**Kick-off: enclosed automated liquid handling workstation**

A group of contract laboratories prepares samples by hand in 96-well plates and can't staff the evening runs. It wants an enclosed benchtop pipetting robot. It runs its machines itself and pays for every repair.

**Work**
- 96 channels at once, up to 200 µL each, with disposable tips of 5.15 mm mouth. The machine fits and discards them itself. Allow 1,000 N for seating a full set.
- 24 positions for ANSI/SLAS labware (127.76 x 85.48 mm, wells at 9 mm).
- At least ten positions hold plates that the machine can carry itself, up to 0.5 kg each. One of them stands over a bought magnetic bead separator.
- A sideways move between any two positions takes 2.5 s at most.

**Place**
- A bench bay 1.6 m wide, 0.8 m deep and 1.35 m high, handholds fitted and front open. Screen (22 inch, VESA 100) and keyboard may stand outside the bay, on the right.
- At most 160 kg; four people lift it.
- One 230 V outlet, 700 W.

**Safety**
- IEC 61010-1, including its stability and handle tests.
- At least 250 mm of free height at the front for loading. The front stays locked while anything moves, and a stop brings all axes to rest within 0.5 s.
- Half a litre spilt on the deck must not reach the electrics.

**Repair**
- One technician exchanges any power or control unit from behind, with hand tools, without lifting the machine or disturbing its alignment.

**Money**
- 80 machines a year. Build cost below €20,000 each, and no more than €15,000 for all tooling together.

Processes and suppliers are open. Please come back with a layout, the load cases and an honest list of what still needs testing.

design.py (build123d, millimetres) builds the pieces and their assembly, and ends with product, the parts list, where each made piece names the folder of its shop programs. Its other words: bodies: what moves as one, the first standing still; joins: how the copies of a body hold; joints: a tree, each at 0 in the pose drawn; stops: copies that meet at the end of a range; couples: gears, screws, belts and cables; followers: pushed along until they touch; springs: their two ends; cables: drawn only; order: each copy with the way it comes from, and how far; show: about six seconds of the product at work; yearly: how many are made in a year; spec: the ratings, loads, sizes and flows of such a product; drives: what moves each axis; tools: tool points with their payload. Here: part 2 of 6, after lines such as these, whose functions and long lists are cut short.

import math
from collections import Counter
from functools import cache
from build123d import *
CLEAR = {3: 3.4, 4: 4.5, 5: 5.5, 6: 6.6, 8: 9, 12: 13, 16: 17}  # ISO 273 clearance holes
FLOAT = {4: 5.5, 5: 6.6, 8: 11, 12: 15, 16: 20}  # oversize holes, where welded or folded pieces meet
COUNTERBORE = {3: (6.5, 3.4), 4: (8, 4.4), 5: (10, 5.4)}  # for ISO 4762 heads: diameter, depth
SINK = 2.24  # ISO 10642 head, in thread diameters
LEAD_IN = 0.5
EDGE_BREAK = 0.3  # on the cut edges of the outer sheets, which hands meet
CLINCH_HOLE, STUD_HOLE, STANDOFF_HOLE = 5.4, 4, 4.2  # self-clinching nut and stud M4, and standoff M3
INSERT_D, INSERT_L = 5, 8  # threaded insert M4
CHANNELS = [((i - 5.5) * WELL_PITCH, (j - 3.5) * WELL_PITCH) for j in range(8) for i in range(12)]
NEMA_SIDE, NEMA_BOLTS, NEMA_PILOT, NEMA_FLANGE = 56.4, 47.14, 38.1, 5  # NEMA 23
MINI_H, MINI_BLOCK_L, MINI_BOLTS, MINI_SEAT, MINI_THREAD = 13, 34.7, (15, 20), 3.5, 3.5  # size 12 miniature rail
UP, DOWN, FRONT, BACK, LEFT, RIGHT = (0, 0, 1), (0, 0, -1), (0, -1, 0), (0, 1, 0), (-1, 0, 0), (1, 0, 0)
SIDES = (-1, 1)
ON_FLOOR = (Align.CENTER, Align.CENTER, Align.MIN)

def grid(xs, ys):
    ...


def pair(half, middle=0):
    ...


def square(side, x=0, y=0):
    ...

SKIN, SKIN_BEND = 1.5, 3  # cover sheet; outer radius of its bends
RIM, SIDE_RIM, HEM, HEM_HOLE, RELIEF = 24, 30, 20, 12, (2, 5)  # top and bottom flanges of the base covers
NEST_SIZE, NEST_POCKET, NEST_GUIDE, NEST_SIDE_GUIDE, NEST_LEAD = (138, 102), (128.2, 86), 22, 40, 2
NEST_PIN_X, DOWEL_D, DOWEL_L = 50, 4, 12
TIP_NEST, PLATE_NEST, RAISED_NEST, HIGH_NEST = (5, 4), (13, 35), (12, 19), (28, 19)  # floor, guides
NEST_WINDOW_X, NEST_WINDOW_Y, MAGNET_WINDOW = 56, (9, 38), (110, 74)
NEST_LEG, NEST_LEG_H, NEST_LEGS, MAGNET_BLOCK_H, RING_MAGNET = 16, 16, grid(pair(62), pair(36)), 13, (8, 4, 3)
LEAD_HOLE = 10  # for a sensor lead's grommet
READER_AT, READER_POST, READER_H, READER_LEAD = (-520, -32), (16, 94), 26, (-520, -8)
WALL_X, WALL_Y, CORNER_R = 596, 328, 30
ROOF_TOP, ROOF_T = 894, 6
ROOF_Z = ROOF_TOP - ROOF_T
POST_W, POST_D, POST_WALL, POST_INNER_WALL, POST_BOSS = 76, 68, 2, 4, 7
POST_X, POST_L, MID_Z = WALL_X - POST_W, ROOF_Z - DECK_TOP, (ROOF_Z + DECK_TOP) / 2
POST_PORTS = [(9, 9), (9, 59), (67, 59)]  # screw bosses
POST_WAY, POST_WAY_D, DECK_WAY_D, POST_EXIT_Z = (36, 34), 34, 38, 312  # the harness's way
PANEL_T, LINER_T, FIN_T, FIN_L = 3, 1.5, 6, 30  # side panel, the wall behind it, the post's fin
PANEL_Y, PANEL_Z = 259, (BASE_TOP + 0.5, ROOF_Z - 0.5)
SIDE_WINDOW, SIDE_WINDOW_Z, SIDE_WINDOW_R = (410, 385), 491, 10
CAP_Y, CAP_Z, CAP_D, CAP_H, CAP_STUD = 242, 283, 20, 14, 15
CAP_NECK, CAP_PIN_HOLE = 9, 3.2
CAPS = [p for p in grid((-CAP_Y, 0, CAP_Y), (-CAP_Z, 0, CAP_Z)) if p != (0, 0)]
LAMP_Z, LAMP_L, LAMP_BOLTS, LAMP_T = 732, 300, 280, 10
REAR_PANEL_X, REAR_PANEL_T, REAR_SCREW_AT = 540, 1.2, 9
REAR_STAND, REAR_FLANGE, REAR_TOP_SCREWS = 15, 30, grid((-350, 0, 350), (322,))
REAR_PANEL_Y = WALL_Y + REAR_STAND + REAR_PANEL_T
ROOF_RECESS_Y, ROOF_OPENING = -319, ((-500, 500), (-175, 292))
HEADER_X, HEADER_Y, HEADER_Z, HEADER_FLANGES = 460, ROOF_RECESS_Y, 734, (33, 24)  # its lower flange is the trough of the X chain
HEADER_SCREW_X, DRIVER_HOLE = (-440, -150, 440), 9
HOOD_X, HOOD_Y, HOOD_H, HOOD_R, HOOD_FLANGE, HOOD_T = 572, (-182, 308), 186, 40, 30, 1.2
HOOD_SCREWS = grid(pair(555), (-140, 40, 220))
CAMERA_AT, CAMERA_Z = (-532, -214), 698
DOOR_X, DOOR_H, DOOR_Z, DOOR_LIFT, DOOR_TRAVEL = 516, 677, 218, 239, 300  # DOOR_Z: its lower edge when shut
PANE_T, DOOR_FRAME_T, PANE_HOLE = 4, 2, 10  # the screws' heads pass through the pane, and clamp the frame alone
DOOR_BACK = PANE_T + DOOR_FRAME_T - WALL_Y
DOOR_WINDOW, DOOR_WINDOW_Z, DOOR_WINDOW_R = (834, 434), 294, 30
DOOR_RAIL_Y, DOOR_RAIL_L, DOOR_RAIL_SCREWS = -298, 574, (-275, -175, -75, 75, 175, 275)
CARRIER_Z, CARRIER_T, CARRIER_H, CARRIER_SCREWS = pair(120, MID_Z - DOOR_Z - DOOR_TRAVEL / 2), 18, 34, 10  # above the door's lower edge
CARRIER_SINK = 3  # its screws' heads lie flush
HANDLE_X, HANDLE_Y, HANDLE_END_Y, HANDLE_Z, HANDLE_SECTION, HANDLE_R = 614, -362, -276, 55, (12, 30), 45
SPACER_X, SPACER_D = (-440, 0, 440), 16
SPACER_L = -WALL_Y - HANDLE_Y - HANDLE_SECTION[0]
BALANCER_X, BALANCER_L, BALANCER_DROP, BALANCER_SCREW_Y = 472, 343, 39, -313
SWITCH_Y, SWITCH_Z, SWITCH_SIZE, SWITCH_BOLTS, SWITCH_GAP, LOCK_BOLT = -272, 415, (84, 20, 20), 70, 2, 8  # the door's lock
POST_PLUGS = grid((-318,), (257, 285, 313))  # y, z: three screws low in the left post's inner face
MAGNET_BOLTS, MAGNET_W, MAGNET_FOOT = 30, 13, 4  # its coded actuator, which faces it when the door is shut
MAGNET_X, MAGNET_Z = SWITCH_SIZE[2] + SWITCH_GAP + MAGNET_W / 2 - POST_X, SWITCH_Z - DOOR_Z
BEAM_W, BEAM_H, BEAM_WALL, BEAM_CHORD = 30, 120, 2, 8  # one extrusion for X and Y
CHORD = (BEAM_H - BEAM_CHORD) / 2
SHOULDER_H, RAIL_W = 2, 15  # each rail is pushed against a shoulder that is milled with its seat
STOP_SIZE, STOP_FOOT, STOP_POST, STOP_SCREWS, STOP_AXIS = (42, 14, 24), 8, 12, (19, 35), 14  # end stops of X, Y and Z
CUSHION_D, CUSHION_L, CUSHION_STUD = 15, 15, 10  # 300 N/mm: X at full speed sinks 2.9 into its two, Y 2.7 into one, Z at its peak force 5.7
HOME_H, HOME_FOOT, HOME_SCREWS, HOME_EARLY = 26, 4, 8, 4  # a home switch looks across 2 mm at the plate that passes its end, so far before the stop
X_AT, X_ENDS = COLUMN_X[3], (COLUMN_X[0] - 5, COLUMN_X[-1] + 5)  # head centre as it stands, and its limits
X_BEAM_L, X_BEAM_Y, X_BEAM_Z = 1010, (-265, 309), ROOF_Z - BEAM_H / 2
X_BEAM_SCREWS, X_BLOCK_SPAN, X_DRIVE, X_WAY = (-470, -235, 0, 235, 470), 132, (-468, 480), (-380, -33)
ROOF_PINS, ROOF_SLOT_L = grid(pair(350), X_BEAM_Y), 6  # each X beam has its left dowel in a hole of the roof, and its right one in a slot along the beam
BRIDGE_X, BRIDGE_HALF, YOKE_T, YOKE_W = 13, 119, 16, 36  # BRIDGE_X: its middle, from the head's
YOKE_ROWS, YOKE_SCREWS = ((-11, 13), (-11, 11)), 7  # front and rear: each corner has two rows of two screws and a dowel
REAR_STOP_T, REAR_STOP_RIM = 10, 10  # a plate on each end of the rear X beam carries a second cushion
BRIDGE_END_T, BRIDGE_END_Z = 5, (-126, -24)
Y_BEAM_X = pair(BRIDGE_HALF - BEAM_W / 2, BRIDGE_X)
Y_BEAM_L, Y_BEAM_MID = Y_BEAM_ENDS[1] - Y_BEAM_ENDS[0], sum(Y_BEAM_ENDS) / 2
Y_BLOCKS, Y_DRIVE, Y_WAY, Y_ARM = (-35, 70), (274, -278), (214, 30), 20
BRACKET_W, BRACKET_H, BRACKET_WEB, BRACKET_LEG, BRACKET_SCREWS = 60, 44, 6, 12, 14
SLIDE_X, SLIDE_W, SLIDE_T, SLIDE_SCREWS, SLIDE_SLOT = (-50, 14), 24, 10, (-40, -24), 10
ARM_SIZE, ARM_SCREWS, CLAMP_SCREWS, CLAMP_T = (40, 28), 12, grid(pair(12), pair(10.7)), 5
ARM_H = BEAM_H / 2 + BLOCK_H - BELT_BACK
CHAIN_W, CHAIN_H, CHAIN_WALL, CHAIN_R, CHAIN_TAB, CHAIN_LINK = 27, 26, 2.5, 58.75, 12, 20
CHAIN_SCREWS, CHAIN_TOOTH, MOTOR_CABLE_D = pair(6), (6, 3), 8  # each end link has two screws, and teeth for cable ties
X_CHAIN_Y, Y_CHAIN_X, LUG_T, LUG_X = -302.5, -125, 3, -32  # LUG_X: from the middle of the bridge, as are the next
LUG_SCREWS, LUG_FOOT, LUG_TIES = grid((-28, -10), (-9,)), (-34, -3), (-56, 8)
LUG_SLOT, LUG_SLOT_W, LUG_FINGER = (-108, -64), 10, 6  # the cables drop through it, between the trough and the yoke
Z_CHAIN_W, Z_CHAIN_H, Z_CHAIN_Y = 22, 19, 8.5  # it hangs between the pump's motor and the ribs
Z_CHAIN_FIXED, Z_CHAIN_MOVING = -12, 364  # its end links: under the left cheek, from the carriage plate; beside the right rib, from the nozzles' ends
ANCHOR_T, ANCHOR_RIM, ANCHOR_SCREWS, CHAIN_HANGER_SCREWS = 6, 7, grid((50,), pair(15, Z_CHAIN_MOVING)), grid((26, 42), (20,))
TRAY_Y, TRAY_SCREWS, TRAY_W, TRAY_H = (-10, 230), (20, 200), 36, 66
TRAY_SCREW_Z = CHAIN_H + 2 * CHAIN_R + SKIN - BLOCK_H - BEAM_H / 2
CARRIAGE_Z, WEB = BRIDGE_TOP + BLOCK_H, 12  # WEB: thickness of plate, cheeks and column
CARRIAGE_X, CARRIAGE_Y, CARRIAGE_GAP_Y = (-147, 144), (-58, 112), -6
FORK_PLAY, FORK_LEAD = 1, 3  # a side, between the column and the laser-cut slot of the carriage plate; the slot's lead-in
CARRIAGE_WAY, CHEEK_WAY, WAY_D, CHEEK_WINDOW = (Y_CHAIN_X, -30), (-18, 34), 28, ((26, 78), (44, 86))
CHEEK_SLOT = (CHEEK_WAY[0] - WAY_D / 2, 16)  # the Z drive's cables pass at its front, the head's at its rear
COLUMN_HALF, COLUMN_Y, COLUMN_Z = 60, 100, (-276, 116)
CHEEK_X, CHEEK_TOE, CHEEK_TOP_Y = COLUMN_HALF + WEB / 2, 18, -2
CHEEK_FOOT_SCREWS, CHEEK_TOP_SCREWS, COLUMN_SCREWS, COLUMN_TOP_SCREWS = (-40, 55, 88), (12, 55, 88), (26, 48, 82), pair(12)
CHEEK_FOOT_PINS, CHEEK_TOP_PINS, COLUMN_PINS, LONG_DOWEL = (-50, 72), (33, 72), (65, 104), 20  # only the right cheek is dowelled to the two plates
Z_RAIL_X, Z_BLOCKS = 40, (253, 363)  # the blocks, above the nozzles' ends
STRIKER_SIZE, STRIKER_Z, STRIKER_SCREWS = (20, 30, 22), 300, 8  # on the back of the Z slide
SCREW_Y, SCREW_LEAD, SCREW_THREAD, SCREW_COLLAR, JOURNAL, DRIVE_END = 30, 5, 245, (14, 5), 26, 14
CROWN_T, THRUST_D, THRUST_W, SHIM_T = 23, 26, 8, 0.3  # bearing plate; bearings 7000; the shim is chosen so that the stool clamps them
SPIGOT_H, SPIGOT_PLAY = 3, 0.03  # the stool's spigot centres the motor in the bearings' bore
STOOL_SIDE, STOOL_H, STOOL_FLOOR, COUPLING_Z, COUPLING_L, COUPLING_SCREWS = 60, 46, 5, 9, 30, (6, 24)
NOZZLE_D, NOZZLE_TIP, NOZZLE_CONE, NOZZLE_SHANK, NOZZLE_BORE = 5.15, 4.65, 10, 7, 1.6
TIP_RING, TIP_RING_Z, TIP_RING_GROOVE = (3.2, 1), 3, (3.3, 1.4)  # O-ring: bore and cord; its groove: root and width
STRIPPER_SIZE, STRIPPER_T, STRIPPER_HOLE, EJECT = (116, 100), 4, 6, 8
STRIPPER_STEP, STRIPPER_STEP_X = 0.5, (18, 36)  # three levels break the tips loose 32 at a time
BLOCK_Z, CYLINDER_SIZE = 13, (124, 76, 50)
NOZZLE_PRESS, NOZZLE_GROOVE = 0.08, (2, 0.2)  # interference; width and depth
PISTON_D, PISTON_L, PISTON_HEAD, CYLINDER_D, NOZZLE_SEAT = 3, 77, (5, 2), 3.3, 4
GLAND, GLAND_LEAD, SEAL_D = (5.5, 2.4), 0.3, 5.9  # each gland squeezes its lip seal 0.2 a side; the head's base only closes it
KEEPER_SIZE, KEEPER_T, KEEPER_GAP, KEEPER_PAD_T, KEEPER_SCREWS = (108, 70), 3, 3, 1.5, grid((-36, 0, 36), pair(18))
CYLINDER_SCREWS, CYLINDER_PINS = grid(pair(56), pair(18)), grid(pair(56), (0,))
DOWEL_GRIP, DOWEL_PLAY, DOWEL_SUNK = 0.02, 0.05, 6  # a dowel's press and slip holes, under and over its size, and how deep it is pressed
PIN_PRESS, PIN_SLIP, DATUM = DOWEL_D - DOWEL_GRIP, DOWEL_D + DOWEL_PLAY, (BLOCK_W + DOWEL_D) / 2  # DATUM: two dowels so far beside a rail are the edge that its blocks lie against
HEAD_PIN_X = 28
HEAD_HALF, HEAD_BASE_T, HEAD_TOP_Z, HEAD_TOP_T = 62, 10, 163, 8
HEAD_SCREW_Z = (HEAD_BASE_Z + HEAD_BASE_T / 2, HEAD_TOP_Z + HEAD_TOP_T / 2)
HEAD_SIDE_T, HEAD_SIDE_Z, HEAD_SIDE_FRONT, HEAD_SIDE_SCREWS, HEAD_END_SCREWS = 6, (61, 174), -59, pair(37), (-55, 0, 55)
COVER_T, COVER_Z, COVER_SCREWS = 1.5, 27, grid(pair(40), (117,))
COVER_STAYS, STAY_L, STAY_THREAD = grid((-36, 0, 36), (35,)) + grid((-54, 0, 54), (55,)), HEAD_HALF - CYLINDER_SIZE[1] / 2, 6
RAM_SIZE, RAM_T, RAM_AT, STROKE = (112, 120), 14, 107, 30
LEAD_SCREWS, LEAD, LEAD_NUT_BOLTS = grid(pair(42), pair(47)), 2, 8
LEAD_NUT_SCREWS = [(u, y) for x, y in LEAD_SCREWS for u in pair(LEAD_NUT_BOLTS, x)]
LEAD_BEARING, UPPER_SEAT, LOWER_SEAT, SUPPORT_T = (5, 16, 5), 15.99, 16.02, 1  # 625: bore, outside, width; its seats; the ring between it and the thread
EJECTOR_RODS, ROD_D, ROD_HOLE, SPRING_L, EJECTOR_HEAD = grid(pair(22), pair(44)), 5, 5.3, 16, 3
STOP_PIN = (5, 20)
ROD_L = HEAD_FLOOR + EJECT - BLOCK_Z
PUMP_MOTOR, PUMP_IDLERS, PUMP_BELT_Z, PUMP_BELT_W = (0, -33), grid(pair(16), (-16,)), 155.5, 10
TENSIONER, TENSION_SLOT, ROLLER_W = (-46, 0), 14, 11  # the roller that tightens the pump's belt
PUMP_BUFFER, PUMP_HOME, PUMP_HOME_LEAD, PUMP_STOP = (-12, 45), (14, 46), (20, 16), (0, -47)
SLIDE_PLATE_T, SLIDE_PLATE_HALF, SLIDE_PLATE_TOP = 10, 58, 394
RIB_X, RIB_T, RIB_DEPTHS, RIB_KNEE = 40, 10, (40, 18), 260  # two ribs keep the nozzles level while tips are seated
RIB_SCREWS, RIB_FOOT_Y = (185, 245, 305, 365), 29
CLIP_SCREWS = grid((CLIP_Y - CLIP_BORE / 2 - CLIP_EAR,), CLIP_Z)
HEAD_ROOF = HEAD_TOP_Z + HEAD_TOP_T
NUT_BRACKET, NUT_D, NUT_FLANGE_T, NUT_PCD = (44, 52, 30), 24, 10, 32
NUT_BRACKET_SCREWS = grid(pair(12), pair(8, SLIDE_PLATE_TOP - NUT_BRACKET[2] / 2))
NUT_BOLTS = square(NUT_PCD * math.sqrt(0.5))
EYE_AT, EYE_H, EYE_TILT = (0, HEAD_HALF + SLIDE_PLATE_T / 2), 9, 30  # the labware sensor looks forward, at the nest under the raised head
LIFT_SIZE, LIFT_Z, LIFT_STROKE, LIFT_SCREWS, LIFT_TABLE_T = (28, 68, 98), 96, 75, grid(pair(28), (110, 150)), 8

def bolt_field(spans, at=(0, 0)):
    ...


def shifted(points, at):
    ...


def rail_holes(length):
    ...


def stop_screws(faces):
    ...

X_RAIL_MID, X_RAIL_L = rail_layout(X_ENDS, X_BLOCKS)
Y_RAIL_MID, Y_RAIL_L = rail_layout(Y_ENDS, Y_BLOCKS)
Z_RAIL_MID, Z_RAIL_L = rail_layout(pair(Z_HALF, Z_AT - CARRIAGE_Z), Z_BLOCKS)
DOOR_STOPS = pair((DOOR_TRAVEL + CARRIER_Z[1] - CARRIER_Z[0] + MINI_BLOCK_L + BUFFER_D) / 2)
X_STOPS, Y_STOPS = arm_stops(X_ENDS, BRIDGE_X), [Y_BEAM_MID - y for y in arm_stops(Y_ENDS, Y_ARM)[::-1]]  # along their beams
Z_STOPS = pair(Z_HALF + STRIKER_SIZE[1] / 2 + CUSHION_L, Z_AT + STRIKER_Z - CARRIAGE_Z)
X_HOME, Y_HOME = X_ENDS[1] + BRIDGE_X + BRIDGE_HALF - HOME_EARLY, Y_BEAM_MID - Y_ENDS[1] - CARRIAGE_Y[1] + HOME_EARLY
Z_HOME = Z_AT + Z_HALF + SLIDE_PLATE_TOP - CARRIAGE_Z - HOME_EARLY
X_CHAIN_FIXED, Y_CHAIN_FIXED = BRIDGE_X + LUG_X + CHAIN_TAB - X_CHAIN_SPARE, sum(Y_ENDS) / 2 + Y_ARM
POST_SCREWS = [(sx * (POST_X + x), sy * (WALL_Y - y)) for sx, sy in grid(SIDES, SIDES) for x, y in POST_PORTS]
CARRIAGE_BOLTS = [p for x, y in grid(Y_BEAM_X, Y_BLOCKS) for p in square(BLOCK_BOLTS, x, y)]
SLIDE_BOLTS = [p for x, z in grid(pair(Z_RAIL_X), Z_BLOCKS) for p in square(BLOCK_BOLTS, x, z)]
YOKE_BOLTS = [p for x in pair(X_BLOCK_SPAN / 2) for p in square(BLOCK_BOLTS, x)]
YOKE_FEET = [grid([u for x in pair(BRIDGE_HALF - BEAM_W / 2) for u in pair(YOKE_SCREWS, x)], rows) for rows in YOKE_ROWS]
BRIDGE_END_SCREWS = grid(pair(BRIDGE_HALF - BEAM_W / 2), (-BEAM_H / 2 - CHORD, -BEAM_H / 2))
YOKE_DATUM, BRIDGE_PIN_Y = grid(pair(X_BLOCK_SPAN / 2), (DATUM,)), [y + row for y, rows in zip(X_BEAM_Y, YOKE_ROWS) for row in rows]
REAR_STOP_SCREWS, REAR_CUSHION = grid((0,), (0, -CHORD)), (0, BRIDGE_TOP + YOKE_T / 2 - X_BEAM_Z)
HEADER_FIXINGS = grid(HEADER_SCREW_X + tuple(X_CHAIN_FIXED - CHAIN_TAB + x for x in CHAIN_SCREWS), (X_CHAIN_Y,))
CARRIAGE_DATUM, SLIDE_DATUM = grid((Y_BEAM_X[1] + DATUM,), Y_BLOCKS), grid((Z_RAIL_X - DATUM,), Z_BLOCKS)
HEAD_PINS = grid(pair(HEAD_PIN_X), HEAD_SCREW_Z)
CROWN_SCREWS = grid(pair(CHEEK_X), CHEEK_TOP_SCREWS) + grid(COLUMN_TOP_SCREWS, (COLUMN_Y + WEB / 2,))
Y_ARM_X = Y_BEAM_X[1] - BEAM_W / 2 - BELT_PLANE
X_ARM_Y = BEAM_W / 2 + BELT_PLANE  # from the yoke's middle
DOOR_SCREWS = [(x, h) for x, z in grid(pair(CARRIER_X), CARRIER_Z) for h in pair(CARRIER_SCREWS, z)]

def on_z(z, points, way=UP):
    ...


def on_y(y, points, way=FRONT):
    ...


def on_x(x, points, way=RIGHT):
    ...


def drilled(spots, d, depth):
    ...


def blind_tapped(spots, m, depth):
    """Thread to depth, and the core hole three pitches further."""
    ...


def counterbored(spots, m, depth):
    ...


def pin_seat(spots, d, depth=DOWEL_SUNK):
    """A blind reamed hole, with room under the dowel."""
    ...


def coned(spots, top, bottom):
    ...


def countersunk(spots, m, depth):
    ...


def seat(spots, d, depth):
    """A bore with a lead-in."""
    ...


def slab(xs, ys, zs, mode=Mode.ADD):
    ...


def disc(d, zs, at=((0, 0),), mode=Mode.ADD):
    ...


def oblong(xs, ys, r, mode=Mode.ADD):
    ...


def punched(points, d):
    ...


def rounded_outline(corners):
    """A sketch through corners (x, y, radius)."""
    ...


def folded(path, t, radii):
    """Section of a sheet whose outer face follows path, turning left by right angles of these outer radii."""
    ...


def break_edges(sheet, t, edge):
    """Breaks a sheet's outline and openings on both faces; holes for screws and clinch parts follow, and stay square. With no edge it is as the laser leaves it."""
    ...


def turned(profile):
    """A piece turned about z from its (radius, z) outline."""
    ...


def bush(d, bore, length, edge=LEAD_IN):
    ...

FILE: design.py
def nest(floor, guides, pinned=True):
    """Holds one SLAS plate between six guides, each with a lead-in."""
    (x, y), (u, v), top = [s / 2 for s in NEST_SIZE], [s / 2 for s in NEST_POCKET], floor + guides
    with BuildPart() as body:
        slab(pair(x), pair(y), (0, floor))
        for sx, sy in grid(SIDES, SIDES):
            slab((sx * (x - NEST_GUIDE), sx * x), (sy * v, sy * y), (floor, top))
        for sx in SIDES:
            slab((sx * u, sx * x), pair(NEST_SIDE_GUIDE / 2), (floor, top))
        crest = body.edges().group_by(Axis.Z)[-1]
        chamfer([e for e in crest if abs(abs(e.center().X) - u) < 0.01 or abs(abs(e.center().Y) - v) < 0.01], NEST_LEAD)
        with BuildSketch():
            if pinned:
                for side in SIDES:
                    oblong(pair(NEST_WINDOW_X), sorted(side * v for v in NEST_WINDOW_Y), 7)
            else:
                RectangleRounded(*MAGNET_WINDOW, 7)  # the magnets come up to the wells
        extrude(amount=floor, mode=Mode.SUBTRACT)
        countersunk(on_z(floor, [(0, 0)] if pinned else NEST_LEGS), 5 if pinned else 4, floor)
        if pinned:
            drilled(on_z(floor, grid(pair(NEST_PIN_X), (0,))), PIN_SLIP, floor)
    return body.part


def make_tip_nest():
    return nest(*TIP_NEST)


def make_plate_nest():
    return nest(*PLATE_NEST)


def make_raised_nest():
    return nest(*RAISED_NEST, pinned=False)


def make_high_nest():
    return nest(*HIGH_NEST)


def make_nest_leg():
    return bush(NEST_LEG, CLEAR[4], NEST_LEG_H)


def make_reader_post():
    d, length = READER_POST
    with BuildPart() as post:
        add(bush(d, 0, length))
        blind_tapped(on_z(length, [(0, 0)]) + on_z(0, [(0, 0)], DOWN), 5, 12)
    return post.part


# ================================================================ chamber
@cache
def post_section():
    """The inner face lies on x = 0, the front or rear face on y = 0."""
    w, fin = POST_WALL, POST_W - PANEL_T - LINER_T
    with BuildSketch() as room:
        add(rounded_outline([(POST_INNER_WALL, w, 2), (POST_W - w, w, CORNER_R - w), (POST_W - w, POST_D - w, 2), (POST_INNER_WALL, POST_D - w, 2)]))
        for x, y in POST_PORTS:
            oblong(pair(POST_BOSS + 4, x + math.copysign(4, x - POST_W / 2)), pair(POST_BOSS + 4, y + math.copysign(4, y - POST_D / 2)), 6, Mode.SUBTRACT)
    with BuildSketch() as section:
        add(rounded_outline([(0, 0, 1), (POST_W, 0, CORNER_R), (POST_W, POST_D, 1), (fin, POST_D, 0), (fin, POST_D + FIN_L, 1),
                             (fin - FIN_T, POST_D + FIN_L, 1), (fin - FIN_T, POST_D, 1), (0, POST_D, 1)]))
        add(room.sketch, mode=Mode.SUBTRACT)
    return section.sketch


def post():
    with BuildPart() as column:
        extrude(post_section(), amount=POST_L / 2, both=True)
        blind_tapped(on_z(POST_L / 2, POST_PORTS) + on_z(-POST_L / 2, POST_PORTS, DOWN), 6, 16)
        drilled(on_x(POST_W - PANEL_T - LINER_T, grid((WALL_Y - CAP_Y,), (-CAP_Z, 0, CAP_Z))), 5, FIN_T)
    return column.part


def make_front_post():
    y = DOOR_RAIL_Y + WALL_Y
    with BuildPart() as column:
        add(post())
        drilled(on_x(0, grid((y,), DOOR_RAIL_SCREWS), LEFT), 3, POST_INNER_WALL)
        drilled(on_x(0, grid((y,), DOOR_STOPS), LEFT), 4, POST_INNER_WALL)
    return column.part


def make_switch_post():
    with BuildPart() as column:
        add(make_front_post())
        blind_tapped(on_x(0, grid((SWITCH_Y + WALL_Y,), pair(SWITCH_BOLTS / 2, MID_Z - SWITCH_Z)), LEFT), 3, 10)
        blind_tapped(on_x(0, [(y + WALL_Y, MID_Z - z) for y, z in POST_PLUGS], LEFT), 3, 8)
    return column.part


def make_rear_post():
    with BuildPart() as column:
        add(post())
        blind_tapped(on_y(0, grid((REAR_SCREW_AT,), (-CAP_Z, 0, CAP_Z))), 4, 8)
        drilled(on_y(POST_D, grid(POST_WAY[:1], pair(POST_EXIT_Z)), BACK), POST_WAY_D, POST_WALL)
    return column.part


def side_outline():
    oblong(pair(PANEL_Y), [z - MID_Z for z in PANEL_Z], 2)


def make_side_panel():
    with BuildPart() as panel:
        with BuildSketch():
            side_outline()
            punched(CAPS, CAP_NECK + 2)
        extrude(amount=PANEL_T)
    return panel.part


def make_side_wall():
    with BuildPart() as wall:
        with BuildSketch():
            side_outline()
            oblong(pair(SIDE_WINDOW[0] / 2), pair(SIDE_WINDOW[1] / 2, SIDE_WINDOW_Z - MID_Z), SIDE_WINDOW_R, Mode.SUBTRACT)
            punched(CAPS, FLOAT[5])
            punched(grid(pair(LAMP_BOLTS / 2), (LAMP_Z - MID_Z,)), 3)
        extrude(amount=LINER_T)
    return wall.part


def make_panel_cap():
    """Its neck passes the acrylic and bears on the wall, so that it can be drawn tight with a pin wrench, and comes off only with one."""
    r, neck, relief = CAP_D / 2, CAP_NECK / 2, -PANEL_T - 2
    with BuildPart() as cap:
        add(turned([(0, -CAP_STUD), (1.9, -CAP_STUD), (2.5, 0.6 - CAP_STUD), (2.5, relief), (1.9, relief), (1.9, -PANEL_T), (neck, -PANEL_T), (neck, 0), (r, 0), (r, CAP_H - 1), (r - 1, CAP_H), (0, CAP_H)]))  # M5 stud
        drilled(on_y(-r, [(0, CAP_H / 2)]), CAP_PIN_HOLE, CAP_D)
    return cap.part


def make_rear_panel(edge=EDGE_BREAK):
    """A shallow pan, its outer face on z = 0. The wide flanges lie over the roof and the base's rim, the narrow ones close on the posts."""
    t, x, side = REAR_PANEL_T, REAR_PANEL_X, REAR_STAND + 1
    low, high = PANEL_Z[0] - MID_Z, ROOF_TOP + t - MID_Z
    with BuildPart() as panel:
        extrude(Plane.YZ * folded([(low, REAR_FLANGE), (low, 0), (high, 0), (high, REAR_FLANGE)], t, [SKIN_BEND] * 2), amount=POST_X - RELIEF[0], both=True)
        extrude(Plane.XZ.offset(-(low + high) / 2) * folded([(-x, side), (-x, 0), (x, 0), (x, side)], t, [SKIN_BEND] * 2), amount=(high - low) / 2 - RELIEF[1], both=True)
        break_edges(panel, t, edge)
        drilled(on_z(t, grid(pair(POST_X + REAR_SCREW_AT), (-CAP_Z, 0, CAP_Z))), FLOAT[4], t)
        drilled(on_y(high, [(u, REAR_PANEL_Y - v) for u, v in REAR_TOP_SCREWS], BACK), FLOAT[4], t)
    return panel.part


def make_roof():
    front = [(POST_X, ROOF_RECESS_Y, 2), (POST_X, -WALL_Y, 1), (WALL_X, -WALL_Y, CORNER_R), (WALL_X, WALL_Y, CORNER_R)]
    with BuildPart() as roof:
        with BuildSketch():
            add(rounded_outline(front + [(-x, y, r) for x, y, r in front[::-1]]))
            oblong(*ROOF_OPENING, 8, Mode.SUBTRACT)
            punched(HOOD_SCREWS, FLOAT[4])
            punched(HEADER_FIXINGS + REAR_TOP_SCREWS, 4)
            punched(ROOF_PINS[::2], PIN_SLIP)
            with Locations(ROOF_PINS[1::2]):
                SlotOverall(ROOF_SLOT_L, PIN_SLIP, mode=Mode.SUBTRACT)
        extrude(amount=ROOF_T)
        countersunk(on_z(ROOF_T, POST_SCREWS), 6, ROOF_T)
        countersunk(on_z(ROOF_T, grid(X_BEAM_SCREWS, X_BEAM_Y) + grid(pair(BALANCER_X), (DOOR_RAIL_Y,)) + [CAMERA_AT]), 5, ROOF_T)
    return roof.part


def make_header():
    height, (top, bottom) = ROOF_Z - HEADER_Z, HEADER_FLANGES
    with BuildPart() as header:
        extrude(Plane.YZ * folded([(top, height), (0, height), (0, 0), (bottom, 0)], SKIN, [SKIN_BEND] * 2), amount=HEADER_X, both=True)
        drilled(on_z(height, shifted(HEADER_FIXINGS, (0, -HEADER_Y))), CLEAR[4], SKIN)
        drilled(on_z(SKIN, shifted(HEADER_FIXINGS, (0, -HEADER_Y))), DRIVER_HOLE, SKIN)  # screws and driver pass here
    return header.part


def make_hood_shell():
    x, flange = HOOD_X, HOOD_X - HOOD_FLANGE
    path = [(flange, 0), (x, 0), (x, HOOD_H), (-x, HOOD_H), (-x, 0), (-flange, 0)]
    with BuildPart() as hood:
        extrude(Plane.XZ * folded(path, HOOD_T, [SKIN_BEND, HOOD_R, HOOD_R, SKIN_BEND]), amount=(HOOD_Y[1] - HOOD_Y[0]) / 2 - HOOD_T, both=True)
        drilled(on_z(HOOD_T, shifted(HOOD_SCREWS, (0, -sum(HOOD_Y) / 2))), CLINCH_HOLE, HOOD_T)
    return hood.part


def make_hood_end(edge=EDGE_BREAK):
    with BuildPart() as end:
        extrude(rounded_outline([(-HOOD_X, 0, SKIN_BEND), (HOOD_X, 0, SKIN_BEND), (HOOD_X, HOOD_H, HOOD_R), (-HOOD_X, HOOD_H, HOOD_R)]), amount=HOOD_T)
        break_edges(end, HOOD_T, edge)
    return end.part


# ================================================================ door
def door_outline():
    oblong(pair(DOOR_X), (0, DOOR_H), 4)


def make_door_pane():
    with BuildPart() as pane:
        with BuildSketch():
            door_outline()
            punched(DOOR_SCREWS, PANE_HOLE)
            punched(grid(SPACER_X, (HANDLE_Z,)), FLOAT[5])
        extrude(amount=PANE_T)
    return pane.part


def make_door_frame(edge=EDGE_BREAK):
    with BuildPart() as frame:
        with BuildSketch():
            door_outline()
            oblong(pair(DOOR_WINDOW[0] / 2), pair(DOOR_WINDOW[1] / 2, DOOR_WINDOW_Z), DOOR_WINDOW_R, Mode.SUBTRACT)
        extrude(amount=DOOR_FRAME_T)
        break_edges(frame, DOOR_FRAME_T, edge)
        drilled(on_z(DOOR_FRAME_T, DOOR_SCREWS + grid(SPACER_X, (HANDLE_Z,))), FLOAT[4], DOOR_FRAME_T)
        drilled(on_z(DOOR_FRAME_T, grid((MAGNET_X,), pair(MAGNET_BOLTS / 2, MAGNET_Z))), 3, DOOR_FRAME_T)
    return frame.part


def make_door_carrier():
    """Lies on its rail block with z = 0; the door is screwed to its -y face."""
    front = DOOR_BACK - DOOR_RAIL_Y
    with BuildPart() as carrier:
        slab(pair(CARRIER_H / 2), (front, 15), (0, CARRIER_T))
        screws = on_z(CARRIER_T, bolt_field(MINI_BOLTS))
        drilled(screws, CLEAR[3], CARRIER_T)
        drilled(screws, COUNTERBORE[3][0], CARRIER_SINK)
        blind_tapped(on_y(front, grid(pair(CARRIER_SCREWS), (CARRIER_T / 2,))), 4, 7.5)
        blind_tapped(on_z(CARRIER_T, [(0, BALANCER_SCREW_Y - DOOR_RAIL_Y)]), 4, 8)
    return carrier.part


def make_handle():
    (t, h), wing = HANDLE_SECTION, HANDLE_END_Y - HANDLE_Y
    with BuildPart() as handle:
        extrude(folded([(-HANDLE_X, wing), (-HANDLE_X, 0), (HANDLE_X, 0), (HANDLE_X, wing)], t, [HANDLE_R] * 2), amount=h / 2, both=True)
        blind_tapped(on_y(t, grid(SPACER_X, (0,)), BACK), 4, 7.5)
    return handle.part


def make_handle_spacer():
    return bush(SPACER_D, CLEAR[4], SPACER_L)


# ================================================================ gantry beams
@cache
def beam_section():
    """Across the beam as extruded: x toward its rail, y out of its drive face."""
    with BuildSketch() as section:
        oblong((-BEAM_H / 2, BEAM_H / 2 + SHOULDER_H), (-BEAM_W, 0), 1)
        for cell in ((BEAM_CHORD / 2, BEAM_H / 2 - BEAM_CHORD), (BEAM_CHORD - BEAM_H / 2, -BEAM_CHORD / 2)):
            oblong(cell, (BEAM_WALL - BEAM_W, -BEAM_WALL), 3, Mode.SUBTRACT)
    return section.sketch


def on_rail_face(xs, aside=0):
    return on_y(BEAM_H / 2, grid(xs, (aside - BEAM_W / 2,)), BACK)


def idler_screws(drive):
    motor, idler = drive
    return [(idler + math.copysign(x, motor - idler), 0) for x in SLIDE_SCREWS]


def beam(length, rail_mid, rail_length, drive=None, stops=None, home=None):
    """Along x; the rail lies on its +y face, the belt drive and the stops on z = 0."""
    stock = (BEAM_H / 2, BEAM_H / 2 + SHOULDER_H)
    with BuildPart() as bar:
        extrude(Plane.YZ * beam_section(), amount=length / 2, both=True)
        slab(pair(length / 2), stock, (-(BEAM_W + RAIL_W) / 2, 0), Mode.SUBTRACT)  # the rail's seat
        for side, end in zip(SIDES, pair(rail_length / 2, rail_mid)):
            slab((end, side * length), stock, (-BEAM_W, 0), Mode.SUBTRACT)
        drilled(on_rail_face([rail_mid + x for x in rail_holes(rail_length)]), 4, BEAM_CHORD)
        if drive:
            drilled([spot for aside in pair(HOME_SCREWS) for spot in on_rail_face([home], aside)], 3, BEAM_CHORD)
            drilled(on_z(0, grid(pair(BRACKET_SCREWS, drive[0]), pair(CHORD))), CLEAR[4], BEAM_W)
            blind_tapped(on_z(0, idler_screws(drive)), 4, 12)
            blind_tapped(on_z(0, grid(stop_screws(stops), (CHORD,))), 4, 9.5)
    return bar.part


def x_beam(drive=None):
    with BuildPart() as bar:
        add(beam(X_BEAM_L, X_RAIL_MID, X_RAIL_L, drive, X_STOPS, X_HOME))
        drilled(on_y(-BEAM_H / 2, [(x, -BEAM_W / 2) for x, _ in ROOF_PINS[:2]]), PIN_PRESS, BEAM_CHORD)
        drilled(on_y(-BEAM_H / 2, grid(X_BEAM_SCREWS, (-BEAM_W / 2,))), 5, BEAM_CHORD)
        if drive:
            drilled(on_z(0, [X_WAY]), POST_WAY_D, BEAM_W)
        else:
            ends = [(-z, -BEAM_W / 2) for _, z in REAR_STOP_SCREWS]
            blind_tapped(on_x(X_BEAM_L / 2, ends) + on_x(-X_BEAM_L / 2, ends, LEFT), 4, 12)
    return bar.part


def make_x_beam():
    return x_beam()


def make_x_drive_beam():
    return x_beam(X_DRIVE)


def y_beam(drive=None):
    ends = grid((-CHORD, 0), (-BEAM_W / 2,))
    with BuildPart() as bar:
        add(beam(Y_BEAM_L, Y_BEAM_MID - Y_RAIL_MID, Y_RAIL_L, drive, Y_STOPS, Y_HOME))
        drilled(on_rail_face([Y_BEAM_MID - y for y in BRIDGE_PIN_Y]), PIN_PRESS, BEAM_CHORD)
        for aside in pair(YOKE_SCREWS):
            drilled(on_rail_face([Y_BEAM_MID - y for y in BRIDGE_PIN_Y], aside), 5, BEAM_CHORD)
        blind_tapped(on_x(Y_BEAM_L / 2, ends) + on_x(-Y_BEAM_L / 2, ends, LEFT), 4, 8)
        if not drive:
            drilled(on_z(0, [Y_WAY]), POST_WAY_D, BEAM_W)
            blind_tapped(on_z(0, [(Y_BEAM_MID - y, 0) for y in TRAY_SCREWS]), 4, 10)
    return bar.part


def make_y_beam():
    return y_beam()


def make_y_drive_beam():
    return y_beam(Y_DRIVE)


# ================================================================ bridge and belt drives
def yoke(corners, rows, feet):
    with BuildPart() as bar:
        extrude(rounded_outline(corners), amount=YOKE_T)
        counterbored(on_z(0, YOKE_BOLTS, DOWN), 4, YOKE_T)
        counterbored(on_z(YOKE_T, feet), 5, YOKE_T)
        pin_seat(on_z(0, grid(pair(BRIDGE_HALF - BEAM_W / 2), rows), DOWN), PIN_SLIP)
    return bar.part

def make_front_yoke():
    """Lies against its blocks by two dowels, and squares the bridge."""
    x, y, tab, reach = BRIDGE_HALF, DATUM + 6, ARM_SIZE[0] / 2, X_ARM_Y + ARM_SIZE[1] / 2
    half = [(x, -YOKE_W / 2, 2), (x, y, 2), (tab, y, 8), (tab, reach, 2)]
    with BuildPart() as bar:
        add(yoke(half + [(-u, v, r) for u, v, r in half[::-1]], YOKE_ROWS[0], YOKE_FEET[0]))
        drilled(on_z(YOKE_T, YOKE_DATUM), PIN_PRESS, YOKE_T)
        drilled(on_z(YOKE_T, grid(pair(ARM_SCREWS), (X_ARM_Y,))), CLEAR[5], YOKE_T)
        drilled(on_z(YOKE_T, LUG_SCREWS), 4, YOKE_T)
    return bar.part


def make_rear_yoke():
    """Its ends meet the rear cushions just as the belt arm meets the front ones."""
    left, right = [side * (X_BEAM_L / 2 - CUSHION_L) - end - BRIDGE_X for side, end in zip(SIDES, X_ENDS)]
    y = YOKE_W / 2
    return yoke([(left, -y, 2), (right, -y, 2), (right, y, 2), (left, y, 2)], YOKE_ROWS[1], YOKE_FEET[1])


def make_rear_stop():
    """Drawn flat, its face to the beam's end on z = 0."""
    with BuildPart() as stop:
        with BuildSketch():
            oblong(pair(BEAM_W / 2), (REAR_CUSHION[1] - REAR_STOP_RIM, REAR_STOP_RIM), 3)
            punched([REAR_CUSHION], 5)
        extrude(amount=REAR_STOP_T)
        countersunk(on_z(REAR_STOP_T, REAR_STOP_SCREWS), 4, REAR_STOP_T)
    return stop.part


def make_bridge_end():
    with BuildPart() as plate:
        with BuildSketch():
            oblong(pair(BRIDGE_HALF), BRIDGE_END_Z, 3)
        extrude(amount=BRIDGE_END_T)
        countersunk(on_z(BRIDGE_END_T, BRIDGE_END_SCREWS), 4, BRIDGE_END_T)
    return plate.part


def make_chain_lug():
    """The X chain's moving link hangs under it. The cables are tied on it, and its finger keeps them off the trough's edge."""
    y, back = X_CHAIN_Y - X_BEAM_Y[0], -YOKE_W / 2 - 0.5
    (s0, s1), (f0, f1), link = LUG_SLOT, LUG_FOOT, LUG_X + CHAIN_TAB - 1
    front, slot = y - CHAIN_W / 2 + 1, back - LUG_SLOT_W
    with BuildPart() as lug:
        with BuildSketch():
            add(rounded_outline([(s1, front, 3), (link, front, 1), (link, back - 2, 2), (f1, back - 2, 2), (f1, 0, 3), (f0, 0, 3), (f0, back, 1), (s1, back, 2), (s1, slot, 2), (s0, slot, 2),
                                 (s0, back, 2), (s0 - LUG_FINGER, back, 2), (s0 - LUG_FINGER, slot - LUG_FINGER, 3), (s1, slot - LUG_FINGER, 3)]))
            with Locations(grid(LUG_TIES[:1], pair(LUG_TIES[1], y + 2))):
                SlotOverall(8, LUG_T, mode=Mode.SUBTRACT)
            punched(LUG_SCREWS, CLEAR[4])
            punched([(LUG_X + x, y) for x in CHAIN_SCREWS], 4)
        extrude(amount=LUG_T)
    return lug.part


def make_chain_tray():
    with BuildPart() as tray:
        extrude(Plane.XZ.offset(-TRAY_Y[0]) * folded([(-TRAY_W, 0), (0, 0), (0, TRAY_H)], SKIN, [SKIN_BEND]), amount=TRAY_Y[1] - TRAY_Y[0], dir=BACK)
        drilled(on_x(0, grid(TRAY_SCREWS, (TRAY_SCREW_Z,))), CLEAR[4], SKIN)
        drilled(on_z(SKIN, [(Y_CHAIN_X - Y_BEAM_X[0] + BEAM_W / 2, Y_CHAIN_FIXED - CHAIN_TAB + y) for y in CHAIN_SCREWS]), CLEAR[4], SKIN)
    return tray.part


def make_motor_bracket():
    with BuildPart() as bracket:
        slab(pair(BRACKET_W / 2), pair(BEAM_H / 2), (0, BRACKET_H))
        slab(pair(BRACKET_W), pair(BEAM_H / 2 - BRACKET_LEG), (0, BRACKET_H - BRACKET_WEB), Mode.SUBTRACT)
        seat(on_z(BRACKET_H, [(0, 0)]), NEMA_PILOT + 0.1, BRACKET_WEB)
        drilled(on_z(BRACKET_H, square(NEMA_BOLTS)), 4, BRACKET_WEB)
        blind_tapped(on_z(0, grid(pair(BRACKET_SCREWS), pair(CHORD)), DOWN), 4, 12)
    return bracket.part


def make_idler_slide():
    with BuildPart() as slide:
        with BuildSketch():
            oblong(SLIDE_X, pair(SLIDE_W / 2), 3)
            with Locations(grid(SLIDE_SCREWS, (0,))):
                SlotOverall(SLIDE_SLOT, CLEAR[4] + 0.3, mode=Mode.SUBTRACT)  # the belt is tightened along these
        extrude(amount=SLIDE_T)
        drilled(on_z(SLIDE_T, [(0, 0)]), 5, SLIDE_T)
    return slide.part


def make_belt_arm():
    with BuildPart() as arm:
        Box(*ARM_SIZE, ARM_H, align=ON_FLOOR)
        drilled(on_y(-ARM_SIZE[1] / 2, [(0, 36)]), 24, ARM_SIZE[1])
        blind_tapped(on_z(0, CLAMP_SCREWS, DOWN), 3, 9)
        blind_tapped(on_z(ARM_H, grid(pair(ARM_SCREWS), (0,))), 5, 16)
    return arm.part


def make_stop_block():
    """Its cushion is screwed into the face on x = 0, and meets a belt arm or the striker, never a guide block."""
    length, w, h = STOP_SIZE
    with BuildPart() as block:
        extrude(Plane.XZ * rounded_outline([(0, 0, 0), (length, 0, 0), (length, STOP_FOOT, 1), (STOP_POST, STOP_FOOT, 3), (STOP_POST, h, 1), (0, h, 1)]), amount=w / 2, both=True)
        drilled(on_z(STOP_FOOT, grid(STOP_SCREWS, (0,))), CLEAR[4], STOP_FOOT)
        drilled(on_x(0, [(0, STOP_AXIS)], LEFT), 5, STOP_POST)
    return block.part


# ================================================================ Y carriage and Z drive
def make_carriage_plate():
    """Its slot only passes the column, which the cheeks locate."""
    (x0, x1), (y0, y1), c = CARRIAGE_X, CARRIAGE_Y, COLUMN_HALF + FORK_PLAY
    slot = [(c + FORK_LEAD, y1, 0), (c, y1 - FORK_LEAD, 0), (c, CARRIAGE_GAP_Y, 3)]
    with BuildPart() as plate:
        extrude(rounded_outline([(x0, y0, 5), (x1, y0, 5), (x1, y1, 5), *slot, *[(-x, y, r) for x, y, r in slot[::-1]], (x0, y1, 5)]), amount=WEB)
        drilled(on_z(WEB, CARRIAGE_BOLTS), CLEAR[4], WEB)
        drilled(on_z(WEB, grid(pair(CHEEK_X), CHEEK_FOOT_SCREWS) + grid((Y_ARM_X,), pair(ARM_SCREWS, Y_ARM))), CLEAR[5], WEB)
        drilled(on_z(WEB, [(Y_CHAIN_X, Y_ARM - CHAIN_TAB + y) for y in CHAIN_SCREWS]), 4, WEB)
        drilled(on_z(WEB, [CARRIAGE_WAY]), WAY_D, WEB)
        drilled(on_z(WEB, CARRIAGE_DATUM + grid((CHEEK_X,), CHEEK_FOOT_PINS)), PIN_PRESS, WEB)
    return plate.part


def make_cheek():
    """Drawn flat: x is the carriage's y, y its z. It serves on both sides."""
    (front, rear), top = CARRIAGE_Y, COLUMN_Z[1]
    with BuildPart() as cheek:
        with BuildSketch():
            Polygon((front, WEB), (rear, WEB), (rear, top), (CHEEK_TOP_Y, top), (front, WEB + CHEEK_TOE), align=None)
            oblong(*CHEEK_WINDOW, 10, Mode.SUBTRACT)
            oblong(CHEEK_SLOT, pair(WAY_D / 2, CHEEK_WAY[1]), 10, Mode.SUBTRACT)
            punched(CHAIN_HANGER_SCREWS, 4)
        extrude(amount=WEB)
        drilled(on_z(WEB, grid((COLUMN_Y + WEB / 2,), COLUMN_SCREWS)), CLEAR[5], WEB)
        drilled(on_z(WEB, grid((COLUMN_Y + WEB / 2,), COLUMN_PINS)), PIN_PRESS, WEB)
        pin_seat(on_y(WEB, grid(CHEEK_FOOT_PINS, (WEB / 2,))) + on_y(top, grid(CHEEK_TOP_PINS, (WEB / 2,)), BACK), PIN_SLIP)
        blind_tapped(on_y(WEB, grid(CHEEK_FOOT_SCREWS, (WEB / 2,))) + on_y(top, grid(CHEEK_TOP_SCREWS, (WEB / 2,)), BACK), 5, 15)
    return cheek.part


def make_chain_hanger():
    """Drawn flat like the cheek, on whose inner face it lies; it carries the Z chain's fixed link."""
    (first, z), (last, _) = CHAIN_HANGER_SCREWS
    front, step, rear, foot, top = Z_CHAIN_Y - Z_CHAIN_W / 2, first - ANCHOR_RIM, last + ANCHOR_RIM, Z_CHAIN_FIXED - CHAIN_TAB - 2, z + ANCHOR_RIM
    with BuildPart() as hanger:
        with BuildSketch():
            add(rounded_outline([(front, foot, 3), (step + 4, foot, 3), (rear, 0, 3), (rear, top, 3), (step, top, 3), (step, WEB, 3), (front, WEB, 3)]))
            punched([(Z_CHAIN_Y, Z_CHAIN_FIXED + z) for z in CHAIN_SCREWS], 4)
        extrude(amount=ANCHOR_T)
        countersunk(on_z(ANCHOR_T, CHAIN_HANGER_SCREWS), 4, ANCHOR_T)
    return hanger.part


def make_z_column():
    """Drawn flat, rails upward: y is the carriage's z."""
    sides, pins, inside = grid(COLUMN_SCREWS, (WEB / 2,)), grid(COLUMN_PINS, (WEB / 2,)), Z_RAIL_X - RAIL_W / 2
    with BuildPart() as column:
        with BuildSketch():
            with Locations((0, sum(COLUMN_Z) / 2)):
                Rectangle(2 * COLUMN_HALF, COLUMN_Z[1] - COLUMN_Z[0])
            for window in ((-205, -105), (-80, 15)):
                oblong(pair(18), window, 10, Mode.SUBTRACT)
            punched(grid(pair(Z_RAIL_X), [Z_RAIL_MID + z for z in rail_holes(Z_RAIL_L)]) + grid((0,), stop_screws(Z_STOPS)), 4)
            punched(grid(pair(HOME_SCREWS), (Z_HOME,)), 3)
        extrude(amount=WEB)
        for side in SIDES:
            slab((side * (inside - 4), side * inside), pair(Z_RAIL_L / 2, Z_RAIL_MID), (WEB, WEB + SHOULDER_H))
        blind_tapped(on_x(COLUMN_HALF, sides) + on_x(-COLUMN_HALF, sides, LEFT), 5, 15)
        pin_seat(on_x(COLUMN_HALF, pins) + on_x(-COLUMN_HALF, pins, LEFT), PIN_SLIP, LONG_DOWEL - WEB)
        blind_tapped(on_y(COLUMN_Z[1], grid(COLUMN_TOP_SCREWS, (WEB / 2,)), BACK), 5, 15)
    return column.part


def make_bearing_plate():
    with BuildPart() as plate:
        with BuildSketch():
            oblong(pair(COLUMN_HALF + WEB), (CHEEK_TOP_Y, CARRIAGE_Y[1]), 2)
        extrude(amount=CROWN_T)
        seat(on_z(CROWN_T, [(0, SCREW_Y)]), THRUST_D, SPIGOT_H + 2 * THRUST_W + SHIM_T)  # H7
        drilled(on_z(CROWN_T, [(0, SCREW_Y)]), 21, CROWN_T)
        drilled(on_z(CROWN_T, CROWN_SCREWS), CLEAR[5], CROWN_T)
        drilled(on_z(CROWN_T, grid((CHEEK_X,), CHEEK_TOP_PINS)), PIN_PRESS, CROWN_T)
        blind_tapped(on_z(CROWN_T, square(NEMA_BOLTS, 0, SCREW_Y)), 4, 15)
    return plate.part


def make_motor_stool():
    """Carries the Z motor; its spigot centres it, and clamps the outer rings of the thrust bearings."""
    with BuildPart() as stool:
        with BuildSketch():
            RectangleRounded(STOOL_SIDE, STOOL_SIDE, 4)
        extrude(amount=STOOL_H)
        disc(THRUST_D - SPIGOT_PLAY, (-SPIGOT_H, 0))
        seat(on_z(STOOL_H, [(0, 0)]), NEMA_PILOT + 0.1, STOOL_H - STOOL_FLOOR)
        drilled(on_z(STOOL_FLOOR, [(0, 0)]), 21, STOOL_FLOOR + SPIGOT_H)
        drilled(on_z(STOOL_H, square(NEMA_BOLTS)), CLEAR[4], STOOL_H)
        drilled(on_y(-STOOL_SIDE / 2, grid((0,), [COUPLING_Z + z for z in COUPLING_SCREWS])), 9, 13)  # for the coupling's key
    return stool.part


# ================================================================ head
def make_z_slide():
    """Drawn flat, its face to the blocks on z = 0: y is the head's z."""
    wide, narrow, step = HEAD_HALF + HEAD_SIDE_T, SLIDE_PLATE_HALF, HEAD_SIDE_Z[1] + 4
    half = [(wide, COVER_Z, 2), (wide, step, 1), (narrow, step, 7), (narrow, SLIDE_PLATE_TOP, 3)]
    with BuildPart() as slide:
        with BuildSketch():
            add(rounded_outline(half + [(-x, y, r) for x, y, r in half[::-1]]))
            oblong(pair(14), (195, 275), 10, Mode.SUBTRACT)
            punched(SLIDE_BOLTS, CLEAR[4])
            punched(SLIDE_DATUM + HEAD_PINS, PIN_PRESS)
            punched(grid((0,), pair(STRIKER_SCREWS, STRIKER_Z)), 5)
        extrude(amount=SLIDE_PLATE_T)
        countersunk(on_z(0, grid(HEAD_END_SCREWS, HEAD_SCREW_Z), DOWN), 4, SLIDE_PLATE_T)
        countersunk(on_z(0, NUT_BRACKET_SCREWS + grid(pair(RIB_X), RIB_SCREWS), DOWN), 5, SLIDE_PLATE_T)
        blind_tapped(on_y(COVER_Z, [(EYE_AT[0], SLIDE_PLATE_T / 2)]), 3, 10)
    return slide.part


def make_rib():
    """Drawn flat: x is the head's y, y its z. It stands on the head's top plate and against the Z slide."""
    foot, crest = [HEAD_HALF - depth for depth in RIB_DEPTHS]
    with BuildPart() as rib:
        with BuildSketch():
            Polygon((foot, HEAD_ROOF), (HEAD_HALF, HEAD_ROOF), (HEAD_HALF, SLIDE_PLATE_TOP), (crest, SLIDE_PLATE_TOP), (foot, RIB_KNEE), align=None)
            punched(CLIP_SCREWS, 4)
        extrude(amount=RIB_T)
        countersunk(on_z(RIB_T, ANCHOR_SCREWS), 4, RIB_T)
        blind_tapped(on_x(HEAD_HALF, grid(RIB_SCREWS, (RIB_T / 2,))), 5, 12)
        blind_tapped(on_y(HEAD_ROOF, [(RIB_FOOT_Y, RIB_T / 2)]), 5, 14)
    return rib.part


def make_chain_anchor():
    """Drawn flat like the rib, on whose inner face it lies; it carries the Z chain's moving link."""
    (rear, low), (_, high) = ANCHOR_SCREWS
    with BuildPart() as anchor:
        with BuildSketch():
            oblong((Z_CHAIN_Y - Z_CHAIN_W / 2, rear + ANCHOR_RIM), (low - ANCHOR_RIM, high + ANCHOR_RIM), 3)
            punched(ANCHOR_SCREWS + [(Z_CHAIN_Y, Z_CHAIN_MOVING + z) for z in CHAIN_SCREWS], 4)
        extrude(amount=ANCHOR_T)
    return anchor.part


def make_striker():
    with BuildPart() as striker:
        with BuildSketch():
            RectangleRounded(*STRIKER_SIZE[:2], 1)
        extrude(amount=STRIKER_SIZE[2])
        counterbored(on_z(STRIKER_SIZE[2], grid((0,), pair(STRIKER_SCREWS))), 5, STRIKER_SIZE[2])
    return striker.part


def make_nut_bracket():
    (w, d, h), rear = NUT_BRACKET, HEAD_HALF - SCREW_Y
    with BuildPart() as bracket:
        with BuildSketch():
            oblong(pair(w / 2), (rear - d, rear), 3)
        extrude(amount=h)
        seat(on_z(h, [(0, 0)]), NUT_D + 0.05, h)
        blind_tapped(on_z(h, NUT_BOLTS), 4, 12)
        blind_tapped(on_y(rear, shifted(NUT_BRACKET_SCREWS, (0, h - SLIDE_PLATE_TOP)), BACK), 5, 12)
    return bracket.part


def head_plate(t):
    """Base and top plate: screwed to the side plates and the Z slide by their edges, and dowelled to the slide."""
    with BuildPart() as plate:
        Box(2 * HEAD_HALF, 2 * HEAD_HALF, t, align=ON_FLOOR)
        sides = grid(HEAD_SIDE_SCREWS, (t / 2,))
        blind_tapped(on_x(HEAD_HALF, sides) + on_x(-HEAD_HALF, sides, LEFT) + on_y(HEAD_HALF, grid(HEAD_END_SCREWS, (t / 2,)), BACK), 4, 11.5)
        pin_seat(on_y(HEAD_HALF, grid(pair(HEAD_PIN_X), (t / 2,)), BACK), PIN_SLIP)
    return plate.part


def make_head_base():
    """Also closes the glands of the 96 seals."""
    t = HEAD_BASE_T
    with BuildPart() as plate:
        add(head_plate(t))
        drilled(on_z(t, CHANNELS), CYLINDER_D, t)
        coned(on_z(t, CHANNELS), CYLINDER_D + 2 * LEAD_IN, CYLINDER_D)
        seat(on_z(t, LEAD_SCREWS), LOWER_SEAT, LEAD_BEARING[2] + SHIM_T)
        drilled(on_z(t, LEAD_SCREWS), 13, t)
        drilled(on_z(t, EJECTOR_RODS), ROD_HOLE, t)
        drilled(on_z(t, [PUMP_STOP]), STOP_PIN[0] - DOWEL_GRIP, t)
        drilled(on_z(t, CYLINDER_PINS), PIN_PRESS, t)
        drilled(on_z(t, CYLINDER_SCREWS), CLEAR[4], t)
    return plate.part


def make_head_top():
    t = HEAD_TOP_T
    with BuildPart() as plate:
        add(head_plate(t))
        seat(on_z(0, LEAD_SCREWS, DOWN), UPPER_SEAT, LEAD_BEARING[2])
        drilled(on_z(t, LEAD_SCREWS), 13, t)
        seat(on_z(t, [PUMP_MOTOR]), NEMA_PILOT + 0.1, t)
        drilled(on_z(t, square(NEMA_BOLTS, *PUMP_MOTOR) + PUMP_IDLERS + [PUMP_BUFFER]), 4, t)
        drilled(on_z(t, grid(PUMP_HOME[:1], pair(HOME_SCREWS, PUMP_HOME[1]))), 3, t)
        drilled(on_z(t, [PUMP_HOME_LEAD]), LEAD_HOLE, t)  # the home switch's lead
        countersunk(on_z(0, grid(pair(RIB_X), (RIB_FOOT_Y,)), DOWN), 5, t)
        with BuildSketch(), Locations(TENSIONER):
            SlotOverall(TENSION_SLOT, CLEAR[4] + 0.3)  # the belt is tightened along this
        extrude(amount=t, mode=Mode.SUBTRACT)
    return plate.part


def make_head_side():
    """Drawn flat, symmetric about its screws, so that it serves on both sides."""
    with BuildPart() as side:
        with BuildSketch():
            oblong(pair(-HEAD_SIDE_FRONT), HEAD_SIDE_Z, 2)
            punched(COVER_SCREWS, 3)
            punched(LIFT_SCREWS, 4)
            oblong(pair(21), (86, 150), 8, Mode.SUBTRACT)  # service window
        extrude(amount=HEAD_SIDE_T)
        countersunk(on_z(HEAD_SIDE_T, grid(HEAD_SIDE_SCREWS, HEAD_SCREW_Z)), 4, HEAD_SIDE_T)
    return side.part


def make_head_cover():
    x, front = HEAD_HALF + HEAD_SIDE_T + COVER_T, -HEAD_HALF - COVER_T
    path = [(-x, HEAD_HALF), (-x, front), (x, front), (x, HEAD_HALF)]
    with BuildPart() as cover:
        extrude(Plane.XY.offset(COVER_Z) * folded(path, COVER_T, [2 * COVER_T] * 2), amount=HEAD_SIDE_Z[1] - COVER_Z)
        drilled(on_y(front, COVER_STAYS) + on_x(x, COVER_SCREWS) + on_x(-x, COVER_SCREWS, LEFT), CLEAR[3], COVER_T)
        slab((x - COVER_T, x), pair(LIFT_SIZE[1] / 2 + 1), (LIFT_Z - 1, HEAD_SIDE_Z[1]), Mode.SUBTRACT)  # for the gripper's lift
    return cover.part


def make_cylinder_block():
    w, d, h = CYLINDER_SIZE
    with BuildPart() as block:
        with BuildSketch():
            RectangleRounded(w, d, 3)
            punched(CHANNELS, CYLINDER_D)
        extrude(amount=h)
        drilled(on_z(h, CHANNELS), *GLAND)
        coned(on_z(h, CHANNELS), GLAND[0] + 2 * GLAND_LEAD, GLAND[0])
        blind_tapped(on_y(-d / 2, shifted(COVER_STAYS, (0, -BLOCK_Z))), 3, STAY_THREAD + 1)
        drilled(on_z(0, CHANNELS, DOWN), NOZZLE_SEAT, NOZZLE_SHANK + 1)
        drilled(on_z(h, CYLINDER_SCREWS), INSERT_D, INSERT_L + 1.5)  # the head's base bears on these inserts, so no screw clamps acetal
        drilled(on_z(h, CYLINDER_PINS), PIN_SLIP, 7)
    return block.part


def make_nozzle():
    """Its O-ring grips and seals a tip, squeezed 16 to 24%; the steel taper only guides it, with 0.13 of play. 96 tips go on with about 420 N.

    The acetal settles into the groove between the shank's two sealing lands, and locks it.
    """
    r, s, b, top = NOZZLE_D / 2, (NOZZLE_SEAT + NOZZLE_PRESS) / 2, NOZZLE_BORE / 2, BLOCK_Z + NOZZLE_SHANK
    (width, depth), (root, ring) = NOZZLE_GROOVE, TIP_RING_GROOVE
    groove = [(s, BLOCK_Z + width), (s - depth, BLOCK_Z + width), (s - depth, BLOCK_Z + 2 * width), (s, BLOCK_Z + 2 * width)]
    with BuildPart() as nozzle:
        add(turned([(b, 0), (NOZZLE_TIP / 2 - 0.4, 0), (NOZZLE_TIP / 2, 0.8), (r, NOZZLE_CONE), (r, BLOCK_Z), (s, BLOCK_Z), *groove, (s, top - 0.8), (s - 0.3, top), (b, top)]))
        with BuildSketch(Plane.XY.offset(TIP_RING_Z)):
            Circle(NOZZLE_D)
            Circle(root / 2, mode=Mode.SUBTRACT)
        extrude(amount=ring / 2, both=True, mode=Mode.SUBTRACT)
    return nozzle.part


def make_piston():
    """Hangs by its head in the ram, free to find its seal."""
    r, (d, h) = PISTON_D / 2, PISTON_HEAD
    return turned([(0, 0), (r - 0.4, 0), (r, 1), (r, PISTON_L), (d / 2, PISTON_L), (d / 2, PISTON_L + h), (0, PISTON_L + h)])


def make_ram_plate():
    with BuildPart() as ram:
        with BuildSketch():
            RectangleRounded(*RAM_SIZE, 4)
            punched(CHANNELS, CYLINDER_D)
            punched(LEAD_NUT_SCREWS, 3)
        extrude(amount=RAM_T)
        seat(on_z(RAM_T, LEAD_SCREWS), 10.4, RAM_T)
        blind_tapped(on_z(RAM_T, KEEPER_SCREWS), 3, 8)
    return ram.part


def make_keeper_plate():
    with BuildPart() as keeper:
        with BuildSketch():
            RectangleRounded(*KEEPER_SIZE, 3)
        extrude(amount=KEEPER_T)
        countersunk(on_z(KEEPER_T, KEEPER_SCREWS), 3, KEEPER_T)
    return keeper.part


def make_keeper_pad():
    """Presses each piston's head on the ram with 4 N, four times its seal's drag."""
    with BuildPart() as pad:
        with BuildSketch():
            RectangleRounded(*KEEPER_SIZE, 3)
            punched(KEEPER_SCREWS, 6.4)
        extrude(amount=KEEPER_PAD_T)
    return pad.part


def make_stripper_plate():
    with BuildPart() as plate:
        with BuildSketch():
            RectangleRounded(*STRIPPER_SIZE, 5)
            punched(CHANNELS, STRIPPER_HOLE)
        extrude(amount=STRIPPER_T)
        for side in SIDES:
            for k, x in enumerate(STRIPPER_STEP_X, 1):
                slab((side * x, side * STRIPPER_SIZE[0]), pair(STRIPPER_SIZE[1]), (0, k * STRIPPER_STEP), Mode.SUBTRACT)
        countersunk(on_z(STRIPPER_STEP, EJECTOR_RODS, DOWN), 3, STRIPPER_T)
    return plate.part


def make_ejector_rod():
    with BuildPart() as rod:
        add(bush(ROD_D, 0, ROD_L, 0.3))
        blind_tapped(on_z(ROD_L, [(0, 0)]) + on_z(0, [(0, 0)], DOWN), 3, 8)
    return rod.part


def make_ejector_cap():
    """Seats the spring; its lower end stops on the base plate."""
    neck, b = SPRING_L - EJECT, CLEAR[3] / 2
    with BuildPart() as cap:
        add(turned([(b, 0), (3.1, 0), (3.4, 0.3), (3.4, neck), (5, neck), (5, neck + EJECTOR_HEAD), (b, neck + EJECTOR_HEAD)]))
        coned(on_z(neck + EJECTOR_HEAD, [(0, 0)]), SINK * 3, CLEAR[3])
    return cap.part


EJECTOR_SPRING = {"wire": 0.8, "outer": 9, "active_coils": 6, "free_length": 21, "fitted_length": SPRING_L}


def make_ejector_spring():
    with BuildPart() as spring:
        disc(EJECTOR_SPRING["outer"], (0, SPRING_L))
        Hole(EJECTOR_SPRING["outer"] / 2 - EJECTOR_SPRING["wire"])
    return spring.part
